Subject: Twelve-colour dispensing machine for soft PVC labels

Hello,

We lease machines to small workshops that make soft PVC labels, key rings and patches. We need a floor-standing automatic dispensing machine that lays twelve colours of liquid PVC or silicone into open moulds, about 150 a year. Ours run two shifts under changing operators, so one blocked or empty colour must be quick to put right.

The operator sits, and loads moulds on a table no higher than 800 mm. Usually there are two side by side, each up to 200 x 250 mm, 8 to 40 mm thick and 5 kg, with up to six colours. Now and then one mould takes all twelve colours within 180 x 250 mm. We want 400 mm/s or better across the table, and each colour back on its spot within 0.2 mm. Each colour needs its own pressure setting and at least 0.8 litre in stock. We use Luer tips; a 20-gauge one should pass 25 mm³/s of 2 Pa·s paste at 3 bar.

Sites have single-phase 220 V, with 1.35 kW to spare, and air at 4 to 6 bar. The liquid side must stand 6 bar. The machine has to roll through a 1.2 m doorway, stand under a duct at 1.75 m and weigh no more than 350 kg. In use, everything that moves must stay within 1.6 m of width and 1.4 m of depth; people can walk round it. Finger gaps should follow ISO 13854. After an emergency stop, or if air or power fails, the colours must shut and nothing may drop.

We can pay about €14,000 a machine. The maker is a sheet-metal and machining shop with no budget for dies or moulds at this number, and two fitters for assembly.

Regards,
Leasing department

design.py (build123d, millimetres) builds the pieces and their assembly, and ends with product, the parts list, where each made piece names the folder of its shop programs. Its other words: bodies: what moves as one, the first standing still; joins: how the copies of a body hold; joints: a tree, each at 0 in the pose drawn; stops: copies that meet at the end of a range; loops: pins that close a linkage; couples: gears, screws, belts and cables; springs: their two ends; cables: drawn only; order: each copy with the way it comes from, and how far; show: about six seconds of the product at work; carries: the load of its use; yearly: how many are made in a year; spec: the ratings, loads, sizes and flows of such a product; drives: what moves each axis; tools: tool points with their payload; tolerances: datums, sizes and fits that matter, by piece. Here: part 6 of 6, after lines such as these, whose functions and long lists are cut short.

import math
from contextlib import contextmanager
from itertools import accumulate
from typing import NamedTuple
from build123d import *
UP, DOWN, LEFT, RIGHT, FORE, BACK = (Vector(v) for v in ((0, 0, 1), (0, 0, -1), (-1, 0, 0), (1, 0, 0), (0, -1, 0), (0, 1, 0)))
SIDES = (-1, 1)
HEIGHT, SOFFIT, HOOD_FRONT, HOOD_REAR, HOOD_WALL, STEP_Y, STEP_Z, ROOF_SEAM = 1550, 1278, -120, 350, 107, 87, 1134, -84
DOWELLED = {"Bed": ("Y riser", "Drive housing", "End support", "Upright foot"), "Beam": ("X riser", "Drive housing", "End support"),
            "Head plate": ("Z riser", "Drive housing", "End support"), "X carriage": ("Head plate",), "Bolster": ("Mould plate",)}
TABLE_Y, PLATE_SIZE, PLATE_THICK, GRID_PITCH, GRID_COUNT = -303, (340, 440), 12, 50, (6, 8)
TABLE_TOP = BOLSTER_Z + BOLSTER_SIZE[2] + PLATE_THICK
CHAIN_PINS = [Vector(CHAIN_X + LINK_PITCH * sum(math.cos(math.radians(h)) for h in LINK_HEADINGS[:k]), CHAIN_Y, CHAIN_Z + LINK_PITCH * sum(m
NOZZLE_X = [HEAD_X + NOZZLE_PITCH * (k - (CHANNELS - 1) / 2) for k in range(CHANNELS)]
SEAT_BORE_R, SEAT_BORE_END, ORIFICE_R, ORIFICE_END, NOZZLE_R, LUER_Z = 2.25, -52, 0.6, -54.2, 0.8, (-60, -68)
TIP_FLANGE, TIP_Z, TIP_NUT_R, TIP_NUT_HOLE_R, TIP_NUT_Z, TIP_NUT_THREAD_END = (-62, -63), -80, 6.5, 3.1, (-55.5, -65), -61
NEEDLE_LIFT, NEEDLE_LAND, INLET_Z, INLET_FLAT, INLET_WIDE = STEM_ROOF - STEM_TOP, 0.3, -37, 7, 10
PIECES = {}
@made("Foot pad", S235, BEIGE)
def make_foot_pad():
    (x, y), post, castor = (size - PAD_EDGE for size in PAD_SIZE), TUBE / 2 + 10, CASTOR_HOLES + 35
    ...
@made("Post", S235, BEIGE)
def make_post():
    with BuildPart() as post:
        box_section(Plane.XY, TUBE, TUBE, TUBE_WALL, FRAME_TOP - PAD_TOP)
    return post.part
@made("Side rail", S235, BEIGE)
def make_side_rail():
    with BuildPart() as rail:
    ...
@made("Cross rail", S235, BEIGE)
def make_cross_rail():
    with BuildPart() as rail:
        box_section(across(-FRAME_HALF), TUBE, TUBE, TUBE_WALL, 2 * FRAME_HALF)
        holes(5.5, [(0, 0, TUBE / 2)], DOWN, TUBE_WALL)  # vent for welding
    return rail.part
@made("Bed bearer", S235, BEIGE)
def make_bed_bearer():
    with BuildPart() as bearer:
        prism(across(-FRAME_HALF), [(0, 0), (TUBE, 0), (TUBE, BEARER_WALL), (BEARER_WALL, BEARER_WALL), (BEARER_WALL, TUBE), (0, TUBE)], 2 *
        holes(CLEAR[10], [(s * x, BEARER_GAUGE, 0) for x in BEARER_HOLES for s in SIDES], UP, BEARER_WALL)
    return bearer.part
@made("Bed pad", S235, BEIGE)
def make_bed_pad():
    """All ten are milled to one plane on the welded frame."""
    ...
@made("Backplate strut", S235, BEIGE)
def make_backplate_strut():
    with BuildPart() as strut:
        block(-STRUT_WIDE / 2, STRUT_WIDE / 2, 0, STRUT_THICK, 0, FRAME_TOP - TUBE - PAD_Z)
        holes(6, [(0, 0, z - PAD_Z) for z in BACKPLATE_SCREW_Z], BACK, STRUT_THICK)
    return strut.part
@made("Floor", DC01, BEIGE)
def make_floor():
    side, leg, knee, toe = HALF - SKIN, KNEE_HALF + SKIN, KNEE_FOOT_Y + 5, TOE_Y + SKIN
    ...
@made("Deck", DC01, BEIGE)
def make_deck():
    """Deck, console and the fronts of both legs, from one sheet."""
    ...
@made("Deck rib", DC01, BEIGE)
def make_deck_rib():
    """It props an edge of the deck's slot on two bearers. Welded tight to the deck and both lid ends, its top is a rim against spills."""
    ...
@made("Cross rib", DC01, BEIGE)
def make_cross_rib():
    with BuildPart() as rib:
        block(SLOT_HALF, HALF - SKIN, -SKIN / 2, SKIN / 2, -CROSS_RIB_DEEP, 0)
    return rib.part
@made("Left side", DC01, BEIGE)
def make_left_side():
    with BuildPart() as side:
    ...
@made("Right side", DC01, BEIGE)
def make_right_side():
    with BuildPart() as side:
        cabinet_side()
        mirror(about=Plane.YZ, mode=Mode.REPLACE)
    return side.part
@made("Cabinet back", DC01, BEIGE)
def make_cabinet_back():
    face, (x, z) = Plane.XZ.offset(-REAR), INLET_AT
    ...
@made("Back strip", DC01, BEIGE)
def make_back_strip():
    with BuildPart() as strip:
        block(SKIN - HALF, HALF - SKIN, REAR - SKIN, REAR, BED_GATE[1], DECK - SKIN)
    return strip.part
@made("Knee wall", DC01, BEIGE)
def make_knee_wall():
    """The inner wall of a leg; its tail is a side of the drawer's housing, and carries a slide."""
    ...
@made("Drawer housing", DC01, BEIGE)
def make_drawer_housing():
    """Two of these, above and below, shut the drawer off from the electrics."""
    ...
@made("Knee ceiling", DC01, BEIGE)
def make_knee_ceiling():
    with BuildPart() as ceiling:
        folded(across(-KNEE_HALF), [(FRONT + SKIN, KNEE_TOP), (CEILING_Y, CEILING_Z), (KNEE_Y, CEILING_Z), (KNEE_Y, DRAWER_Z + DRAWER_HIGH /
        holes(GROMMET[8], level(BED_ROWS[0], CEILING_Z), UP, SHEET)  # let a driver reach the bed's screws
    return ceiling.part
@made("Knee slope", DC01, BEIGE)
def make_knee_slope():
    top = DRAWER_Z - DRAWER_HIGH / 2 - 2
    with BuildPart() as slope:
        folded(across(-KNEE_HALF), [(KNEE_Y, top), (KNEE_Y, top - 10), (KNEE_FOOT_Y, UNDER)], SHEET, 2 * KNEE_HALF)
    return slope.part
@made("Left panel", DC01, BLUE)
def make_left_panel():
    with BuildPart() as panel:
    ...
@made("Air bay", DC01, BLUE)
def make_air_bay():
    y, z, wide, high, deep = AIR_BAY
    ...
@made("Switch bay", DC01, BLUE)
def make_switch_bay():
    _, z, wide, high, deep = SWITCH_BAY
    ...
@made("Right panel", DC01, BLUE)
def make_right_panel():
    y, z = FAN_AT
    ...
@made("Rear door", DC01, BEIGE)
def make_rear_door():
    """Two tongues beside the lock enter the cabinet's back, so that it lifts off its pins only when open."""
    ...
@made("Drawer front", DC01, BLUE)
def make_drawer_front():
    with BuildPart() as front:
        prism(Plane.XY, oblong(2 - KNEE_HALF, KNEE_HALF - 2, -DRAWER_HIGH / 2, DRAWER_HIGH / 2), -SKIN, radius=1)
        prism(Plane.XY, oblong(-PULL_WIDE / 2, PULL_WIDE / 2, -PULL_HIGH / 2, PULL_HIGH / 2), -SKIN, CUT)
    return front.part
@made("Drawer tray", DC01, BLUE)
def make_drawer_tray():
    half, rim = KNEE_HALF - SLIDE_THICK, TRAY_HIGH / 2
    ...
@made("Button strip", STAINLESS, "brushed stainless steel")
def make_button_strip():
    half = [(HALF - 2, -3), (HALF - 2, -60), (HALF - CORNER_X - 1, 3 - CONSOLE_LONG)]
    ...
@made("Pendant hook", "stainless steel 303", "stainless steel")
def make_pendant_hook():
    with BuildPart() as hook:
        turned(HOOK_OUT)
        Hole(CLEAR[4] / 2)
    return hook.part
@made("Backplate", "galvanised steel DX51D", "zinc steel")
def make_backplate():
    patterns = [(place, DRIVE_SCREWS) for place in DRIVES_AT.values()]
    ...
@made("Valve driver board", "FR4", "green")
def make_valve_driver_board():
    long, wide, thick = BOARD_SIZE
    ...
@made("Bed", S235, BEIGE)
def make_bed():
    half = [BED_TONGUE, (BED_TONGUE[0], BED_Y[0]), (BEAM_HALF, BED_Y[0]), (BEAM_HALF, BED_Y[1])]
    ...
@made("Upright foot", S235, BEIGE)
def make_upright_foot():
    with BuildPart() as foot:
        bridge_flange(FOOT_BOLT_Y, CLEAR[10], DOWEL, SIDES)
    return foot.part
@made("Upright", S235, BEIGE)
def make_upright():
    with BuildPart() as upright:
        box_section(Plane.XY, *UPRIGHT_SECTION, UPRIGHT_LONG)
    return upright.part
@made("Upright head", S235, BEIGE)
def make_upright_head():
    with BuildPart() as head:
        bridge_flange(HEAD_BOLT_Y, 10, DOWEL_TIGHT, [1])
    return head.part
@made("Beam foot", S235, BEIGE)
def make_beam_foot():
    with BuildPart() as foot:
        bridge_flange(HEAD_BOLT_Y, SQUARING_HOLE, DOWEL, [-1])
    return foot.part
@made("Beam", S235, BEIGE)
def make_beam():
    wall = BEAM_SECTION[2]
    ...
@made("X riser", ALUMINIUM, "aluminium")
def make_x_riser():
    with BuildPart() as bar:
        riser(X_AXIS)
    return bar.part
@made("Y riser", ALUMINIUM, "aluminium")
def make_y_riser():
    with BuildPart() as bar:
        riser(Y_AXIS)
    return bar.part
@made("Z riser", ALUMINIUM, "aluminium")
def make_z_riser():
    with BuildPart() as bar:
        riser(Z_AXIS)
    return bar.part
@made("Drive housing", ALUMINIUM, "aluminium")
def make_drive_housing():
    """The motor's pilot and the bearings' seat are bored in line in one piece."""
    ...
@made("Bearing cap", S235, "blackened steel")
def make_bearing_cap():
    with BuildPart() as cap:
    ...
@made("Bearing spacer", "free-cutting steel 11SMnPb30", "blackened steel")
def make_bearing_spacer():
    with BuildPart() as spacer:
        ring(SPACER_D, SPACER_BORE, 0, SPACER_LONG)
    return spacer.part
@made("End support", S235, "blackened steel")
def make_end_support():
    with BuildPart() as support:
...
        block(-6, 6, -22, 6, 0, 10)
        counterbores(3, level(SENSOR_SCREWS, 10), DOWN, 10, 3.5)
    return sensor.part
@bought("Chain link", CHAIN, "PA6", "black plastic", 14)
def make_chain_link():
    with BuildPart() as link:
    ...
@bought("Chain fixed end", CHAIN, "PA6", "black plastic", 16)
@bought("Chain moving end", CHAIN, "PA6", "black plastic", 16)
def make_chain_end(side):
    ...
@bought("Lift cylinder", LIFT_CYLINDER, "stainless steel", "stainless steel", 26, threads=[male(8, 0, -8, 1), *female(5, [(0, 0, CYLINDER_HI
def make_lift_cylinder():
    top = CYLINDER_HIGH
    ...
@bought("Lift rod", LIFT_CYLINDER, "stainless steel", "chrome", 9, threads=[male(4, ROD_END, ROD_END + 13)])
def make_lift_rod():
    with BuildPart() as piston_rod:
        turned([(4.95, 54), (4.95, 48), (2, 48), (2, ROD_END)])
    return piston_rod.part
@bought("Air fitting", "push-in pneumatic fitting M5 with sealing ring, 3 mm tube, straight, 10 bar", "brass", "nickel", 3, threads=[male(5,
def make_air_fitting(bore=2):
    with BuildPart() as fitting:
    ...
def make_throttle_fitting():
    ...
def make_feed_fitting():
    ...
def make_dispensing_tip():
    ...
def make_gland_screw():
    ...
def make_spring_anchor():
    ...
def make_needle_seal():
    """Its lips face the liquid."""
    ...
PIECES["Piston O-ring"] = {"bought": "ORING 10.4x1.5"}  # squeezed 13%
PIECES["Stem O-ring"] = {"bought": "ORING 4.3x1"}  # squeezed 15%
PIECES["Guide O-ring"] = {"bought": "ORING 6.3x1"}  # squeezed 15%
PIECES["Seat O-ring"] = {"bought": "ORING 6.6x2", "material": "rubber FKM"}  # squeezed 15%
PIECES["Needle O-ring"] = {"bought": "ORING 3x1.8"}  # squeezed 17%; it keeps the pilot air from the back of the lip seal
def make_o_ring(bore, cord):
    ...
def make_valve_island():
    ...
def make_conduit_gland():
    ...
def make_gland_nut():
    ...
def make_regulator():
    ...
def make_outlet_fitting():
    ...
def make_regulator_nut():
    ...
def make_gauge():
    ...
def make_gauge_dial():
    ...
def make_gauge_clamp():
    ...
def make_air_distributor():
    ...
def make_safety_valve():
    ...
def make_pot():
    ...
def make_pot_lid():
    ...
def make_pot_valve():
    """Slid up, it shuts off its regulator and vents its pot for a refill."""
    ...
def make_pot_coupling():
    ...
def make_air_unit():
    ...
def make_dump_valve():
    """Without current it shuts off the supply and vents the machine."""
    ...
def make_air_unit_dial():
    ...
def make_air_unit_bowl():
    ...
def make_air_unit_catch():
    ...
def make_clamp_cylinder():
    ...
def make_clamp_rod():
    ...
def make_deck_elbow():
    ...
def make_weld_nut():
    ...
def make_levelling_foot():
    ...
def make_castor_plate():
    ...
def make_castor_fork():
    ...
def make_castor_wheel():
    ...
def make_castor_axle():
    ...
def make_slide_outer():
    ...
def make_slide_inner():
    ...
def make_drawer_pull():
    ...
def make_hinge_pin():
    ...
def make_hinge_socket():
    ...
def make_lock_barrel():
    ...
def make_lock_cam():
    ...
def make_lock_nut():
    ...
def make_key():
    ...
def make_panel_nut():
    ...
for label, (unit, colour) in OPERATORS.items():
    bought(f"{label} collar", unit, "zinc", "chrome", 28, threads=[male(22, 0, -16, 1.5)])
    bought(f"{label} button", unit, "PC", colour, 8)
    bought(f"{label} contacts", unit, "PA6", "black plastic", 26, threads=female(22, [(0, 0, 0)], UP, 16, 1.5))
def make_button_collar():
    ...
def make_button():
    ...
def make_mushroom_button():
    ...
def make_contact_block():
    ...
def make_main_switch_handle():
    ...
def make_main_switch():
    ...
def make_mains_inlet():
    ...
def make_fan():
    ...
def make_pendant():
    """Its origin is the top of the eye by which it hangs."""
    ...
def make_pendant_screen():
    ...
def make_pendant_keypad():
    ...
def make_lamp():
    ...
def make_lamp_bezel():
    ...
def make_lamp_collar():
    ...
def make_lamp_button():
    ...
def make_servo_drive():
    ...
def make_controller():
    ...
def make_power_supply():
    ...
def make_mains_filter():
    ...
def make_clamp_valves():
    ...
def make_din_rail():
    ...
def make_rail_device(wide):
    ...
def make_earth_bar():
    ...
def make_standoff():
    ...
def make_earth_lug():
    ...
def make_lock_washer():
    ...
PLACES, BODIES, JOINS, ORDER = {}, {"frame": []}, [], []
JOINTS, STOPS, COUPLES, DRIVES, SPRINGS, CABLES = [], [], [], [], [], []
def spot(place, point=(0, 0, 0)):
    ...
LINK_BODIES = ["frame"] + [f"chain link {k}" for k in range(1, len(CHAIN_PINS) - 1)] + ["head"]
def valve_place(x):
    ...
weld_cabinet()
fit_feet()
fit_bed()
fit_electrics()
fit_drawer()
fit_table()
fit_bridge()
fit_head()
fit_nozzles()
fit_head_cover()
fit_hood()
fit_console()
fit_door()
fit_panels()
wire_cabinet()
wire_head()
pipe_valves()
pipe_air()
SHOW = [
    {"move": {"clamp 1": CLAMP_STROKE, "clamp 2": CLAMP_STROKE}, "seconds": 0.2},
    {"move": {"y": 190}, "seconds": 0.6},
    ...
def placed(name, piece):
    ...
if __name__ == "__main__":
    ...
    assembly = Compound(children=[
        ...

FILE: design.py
        *placed("Throttle fitting", make_throttle_fitting()),  # Throttle fitting
        *placed("Feed fitting", make_feed_fitting()),  # Feed fitting
        *placed("Dispensing tip", make_dispensing_tip()),  # Dispensing tip
        *placed("Gland screw", make_gland_screw()),  # Gland screw
        *placed("Spring anchor", make_spring_anchor()),  # Spring anchor
        *placed("Needle seal", make_needle_seal()),  # Needle seal
        *placed("Piston O-ring", make_o_ring(10.4, 1.5)),  # Piston O-ring
        *placed("Stem O-ring", make_o_ring(4.3, 1)),  # Stem O-ring
        *placed("Guide O-ring", make_o_ring(6.3, 1)),  # Guide O-ring
        *placed("Seat O-ring", make_o_ring(6.6, 2)),  # Seat O-ring
        *placed("Needle O-ring", make_o_ring(3, 1.8)),  # Needle O-ring
        *placed("Valve island", make_valve_island()),  # Valve island
        *placed("Conduit gland", make_conduit_gland()),  # Conduit gland
        *placed("Gland nut", make_gland_nut()),  # Gland nut
        *placed("Regulator", make_regulator()),  # Regulator
        *placed("Outlet fitting", make_outlet_fitting()),  # Outlet fitting
        *placed("Regulator nut", make_regulator_nut()),  # Regulator nut
        *placed("Gauge", make_gauge()),  # Gauge
        *placed("Gauge dial", make_gauge_dial()),  # Gauge dial
        *placed("Gauge clamp", make_gauge_clamp()),  # Gauge clamp
        *placed("Air distributor", make_air_distributor()),  # Air distributor
        *placed("Safety valve", make_safety_valve()),  # Safety valve
        *placed("Pot", make_pot()),  # Pot
        *placed("Pot lid", make_pot_lid()),  # Pot lid
        *placed("Pot valve", make_pot_valve()),  # Pot valve
        *placed("Pot coupling", make_pot_coupling()),  # Pot coupling
        *placed("Air unit", make_air_unit()),  # Air unit
        *placed("Dump valve", make_dump_valve()),  # Dump valve
        *placed("Air unit dial", make_air_unit_dial()),  # Air unit dial
        *placed("Air unit bowl", make_air_unit_bowl()),  # Air unit bowl
        *placed("Air unit catch", make_air_unit_catch()),  # Air unit catch
        *placed("Clamp cylinder", make_clamp_cylinder()),  # Clamp cylinder
        *placed("Clamp rod", make_clamp_rod()),  # Clamp rod
        *placed("Deck elbow", make_deck_elbow()),  # Deck elbow
        *placed("Weld nut", make_weld_nut()),  # Weld nut
        *placed("Levelling foot", make_levelling_foot()),  # Levelling foot
        *placed("Castor plate", make_castor_plate()),  # Castor plate
        *placed("Castor fork", make_castor_fork()),  # Castor fork
        *placed("Castor wheel", make_castor_wheel()),  # Castor wheel
        *placed("Castor axle", make_castor_axle()),  # Castor axle
        *placed("Slide outer", make_slide_outer()),  # Slide outer
        *placed("Slide inner", make_slide_inner()),  # Slide inner
        *placed("Drawer pull", make_drawer_pull()),  # Drawer pull
        *placed("Hinge pin", make_hinge_pin()),  # Hinge pin
        *placed("Hinge socket", make_hinge_socket()),  # Hinge socket
        *placed("Lock barrel", make_lock_barrel()),  # Lock barrel
        *placed("Lock cam", make_lock_cam()),  # Lock cam
        *placed("Lock nut", make_lock_nut()),  # Lock nut
        *placed("Key", make_key()),  # Key
        *placed("Panel nut", make_panel_nut()),  # Panel nut
        *placed("Stop collar", make_button_collar()),  # Stop collar
        *placed("Stop button", make_button()),  # Stop button
        *placed("Stop contacts", make_contact_block()),  # Stop contacts
        *placed("Start collar", make_button_collar()),  # Start collar
        *placed("Start button", make_button()),  # Start button
        *placed("Start contacts", make_contact_block()),  # Start contacts
        *placed("Emergency stop collar", make_button_collar()),  # Emergency stop collar
        *placed("Emergency stop button", make_mushroom_button()),  # Emergency stop button
        *placed("Emergency stop contacts", make_contact_block()),  # Emergency stop contacts
        *placed("Main switch handle", make_main_switch_handle()),  # Main switch handle
        *placed("Main switch", make_main_switch()),  # Main switch
        *placed("Mains inlet", make_mains_inlet()),  # Mains inlet
        *placed("Fan", make_fan()),  # Fan
        *placed("Pendant", make_pendant()),  # Pendant
        *placed("Pendant screen", make_pendant_screen()),  # Pendant screen
        *placed("Pendant keypad", make_pendant_keypad()),  # Pendant keypad
        *placed("Lamp", make_lamp()),  # Lamp
        *placed("Lamp bezel", make_lamp_bezel()),  # Lamp bezel
        *placed("Lamp collar", make_lamp_collar()),  # Lamp collar
        *placed("Lamp button", make_lamp_button()),  # Lamp button
        *placed("Servo drive", make_servo_drive()),  # Servo drive
        *placed("Controller", make_controller()),  # Controller
        *placed("Power supply", make_power_supply()),  # Power supply
        *placed("Mains filter", make_mains_filter()),  # Mains filter
        *placed("Clamp valves", make_clamp_valves()),  # Clamp valves
        *placed("DIN rail", make_din_rail()),  # DIN rail
        *placed("Breaker", make_rail_device(36)),  # Breaker
        *placed("Contactor", make_rail_device(45)),  # Contactor
        *placed("Terminals", make_rail_device(56)),  # Terminals
        *placed("Safety relay", make_rail_device(22.5)),  # Safety relay
        *placed("DC terminals", make_rail_device(18)),  # DC terminals
        *placed("Brake relay", make_rail_device(16)),  # Brake relay
        *placed("Earth bar", make_earth_bar()),  # Earth bar
        *placed("Standoff", make_standoff()),  # Standoff
        *placed("Earth lug", make_earth_lug()),  # Earth lug
        *placed("Lock washer", make_lock_washer()),  # Lock washer
        *placed("Clinch nut M4", make_clinch_nut(4)),  # Clinch nut M4
        *placed("Clinch nut M3", make_clinch_nut(3)),  # Clinch nut M3
        *placed("Clinch nut M6", make_clinch_nut(6)),  # Clinch nut M6
        *placed("Thin nut M16", make_nut(16, 8)),  # Thin nut M16
        *placed("Hex bolt M8x12", make_hex_bolt(8, 12)),  # Hex bolt M8x12
        *placed("Nut M4", make_nut(4, 3.2)),  # Nut M4
        *placed("Button screw M4x6", make_button_screw(4, 6)),  # Button screw M4x6
        *placed("Button screw M4x5", make_button_screw(4, 5)),  # Button screw M4x5
        *placed("Button screw M3x6", make_button_screw(3, 6)),  # Button screw M3x6
        *placed("Button screw M6x12", make_button_screw(6, 12)),  # Button screw M6x12
        *placed("Button screw M3x8", make_button_screw(3, 8)),  # Button screw M3x8
        *placed("Button screw M4x8", make_button_screw(4, 8)),  # Button screw M4x8
        *placed("Dowel 6x20", make_dowel(6, 20)),  # Dowel 6x20
        *placed("Cap screw M5x55", make_cap_screw(5, 55)),  # Cap screw M5x55
        *placed("Cap screw M3x12", make_cap_screw(3, 12)),  # Cap screw M3x12
        *placed("Cap screw M5x20", make_cap_screw(5, 20)),  # Cap screw M5x20
        *placed("Cap screw M4x12", make_cap_screw(4, 12)),  # Cap screw M4x12
        *placed("Cap screw M5x25", make_cap_screw(5, 25)),  # Cap screw M5x25
        *placed("Cap screw M5x10", make_cap_screw(5, 10)),  # Cap screw M5x10
        *placed("Cap screw M5x16", make_cap_screw(5, 16)),  # Cap screw M5x16
        *placed("Cap screw M6x25", make_cap_screw(6, 25)),  # Cap screw M6x25
        *placed("Cap screw M6x16", make_cap_screw(6, 16)),  # Cap screw M6x16
        *placed("Cap screw M6x20", make_cap_screw(6, 20)),  # Cap screw M6x20
        *placed("Cap screw M10x25", make_cap_screw(10, 25)),  # Cap screw M10x25
        *placed("Cap screw M4x55", make_cap_screw(4, 55)),  # Cap screw M4x55
        *placed("Cap screw M4x10", make_cap_screw(4, 10)),  # Cap screw M4x10
        *placed("Button screw M3x12", make_button_screw(3, 12)),  # Button screw M3x12
        *placed("Cap screw M3x8", make_cap_screw(3, 8)),  # Cap screw M3x8
        *placed("Thin nut M4", make_nut(4, 2)),  # Thin nut M4
        *placed("Cap screw M4x20", make_cap_screw(4, 20)),  # Cap screw M4x20
        *placed("Cap screw M4x25", make_cap_screw(4, 25)),  # Cap screw M4x25
        *placed("Button screw M4x10", make_button_screw(4, 10)),  # Button screw M4x10
        *placed("Button screw M4x16", make_button_screw(4, 16)),  # Button screw M4x16
        *placed("Button screw M4x35", make_button_screw(4, 35)),  # Button screw M4x35
    ])

product = {
    "name": "Twelve-colour PVC dispensing robot",
    "yearly": 150,
    "pieces": PIECES,
    "bodies": BODIES,
    "joins": JOINS,
    "joints": JOINTS,
    "stops": STOPS,
    "couples": COUPLES,
    "loops": [{"between": LINK_BODIES[-2:], "at": list(CHAIN_PINS[-1]), "axis": list(BACK)}],
    "drives": DRIVES,
    # A valve carries only its liquid and the drag of its tubes; each plate carries a mould.
    "tools": [{"on": "Dispensing tip-6", "at": list(spot(valve_place(NOZZLE_X[5]), (0, 0, TIP_Z))), "payload_kg": 0.2},
              *[{"on": f"Mould plate-{k}", "at": [s * PLATE_SIZE[0] / 2, TABLE_Y, TABLE_TOP], "payload_kg": 5} for k, s in enumerate(SIDES, 1)]],
    "carries": [{"on": ["Mould plate-1", "Mould plate-2"], "newtons": 100}],
    "springs": SPRINGS,
    "tolerances": {"together": [[base, piece] for base, pieces in DOWELLED.items() for piece in pieces]},
    # 220 V AC, 1.35 kW, 6.1 A: inlet, main switch, breaker C10, filter, contactor and terminals, on 3 x 1.5 mm2.
    # Earth: a bar on the backplate, one wire in each terminal: the inlet, the terminals (for the drives and their motors), and a stud each
    #     on cabinet, door, both side panels, chain tray, hood and head cover.
    # 24 V DC, 150 W, 6.5 A, from the supply behind the filter: controller and pendant 0.55 A, safety relay and contactor 0.3 A, sensors 0.1 A, fan 0.17 A and lamp 0.2 A.
    # Switched 24 V, from an instant contact of the safety relay to the DC terminals: two driver boards 0.26 A each, the controller's outputs
    #     with the clamp valves 0.25 A, brake 0.3 A and dump valve 0.1 A. Both rails together take 2.5 A.
    # X and Y motors, 2.8 A and 8.4 A peak, and Z motor, 1.6 A and 4.8 A peak: a 400 W drive each, by an orange 4 x 0.75 mm2 cable.
    # Encoders: 5 V from their drives, by grey screened cables.
    # The Z brake: switched 24 V through the brake relay, whose coil is on the Z drive's brake signal, and on by two more cores of the motor cable.
    # Y cables drop through the bed; X and Z cables climb the left upright, and those of Z go on through the beam and the drag chain.
    # Nine sensors, 24 keys, stop and pendant: controller inputs. The X and Z sensors' leads come down the right upright.
    # 24 solenoids in the head, 21 mA each: twelve outputs of each driver board, by a 14-core cable through the right upright and the chain.
    #     The boards' inputs take 1 mA each from the controller's PNP outputs; that cable carries only signals and 0 V.
    # Both contacts of the emergency stop go to the safety relay. At once it orders a quick stop and cuts the switched 24 V: the Z brake falls in,
    #     springs shut and raise all valves, and the air is dumped. After 0.2 s it opens both safe-torque-off channels of each drive and drops the contactor.
    # Start is wired to that relay's reset, through the contactor's mirror contact; a cycle is started from the keys or the pendant.
    # Air, 4 to 6 bar: filter-regulator, dump valve, distributor with a 7 bar safety valve, then twelve regulators with their gauges and 10 bar pots,
    #     and both valve islands; a branch feeds the clamps. The pots vent back through their regulators, or one at a time by the valves on their lids.
    # Paste of 2 Pa s at 3 bar: 35 mm3/s through the 20 G tip, and 90 through a 16 G one.
    "cables": CABLES,
    "order": ORDER,
    "show": SHOW,
    "spec": {"grams": 260000,
             "size": [None, None, HEIGHT], "volts": 220, "watts": 1350, "loads": [{"in": "Valve body-1", "bar": 6}],
             "flows": [{"of": "PVC paste", "bar": 4, "in": list(spot(valve_place(NOZZLE_X[0]), (0, INLET_FLAT + 4, INLET_Z))), "out": list(spot(valve_place(NOZZLE_X[0]), (0, 0, LUER_Z[1] + 1))),
                        "open": {"needle 1": NEEDLE_LIFT}, "shut": {"needle 1": 0}}]},
}
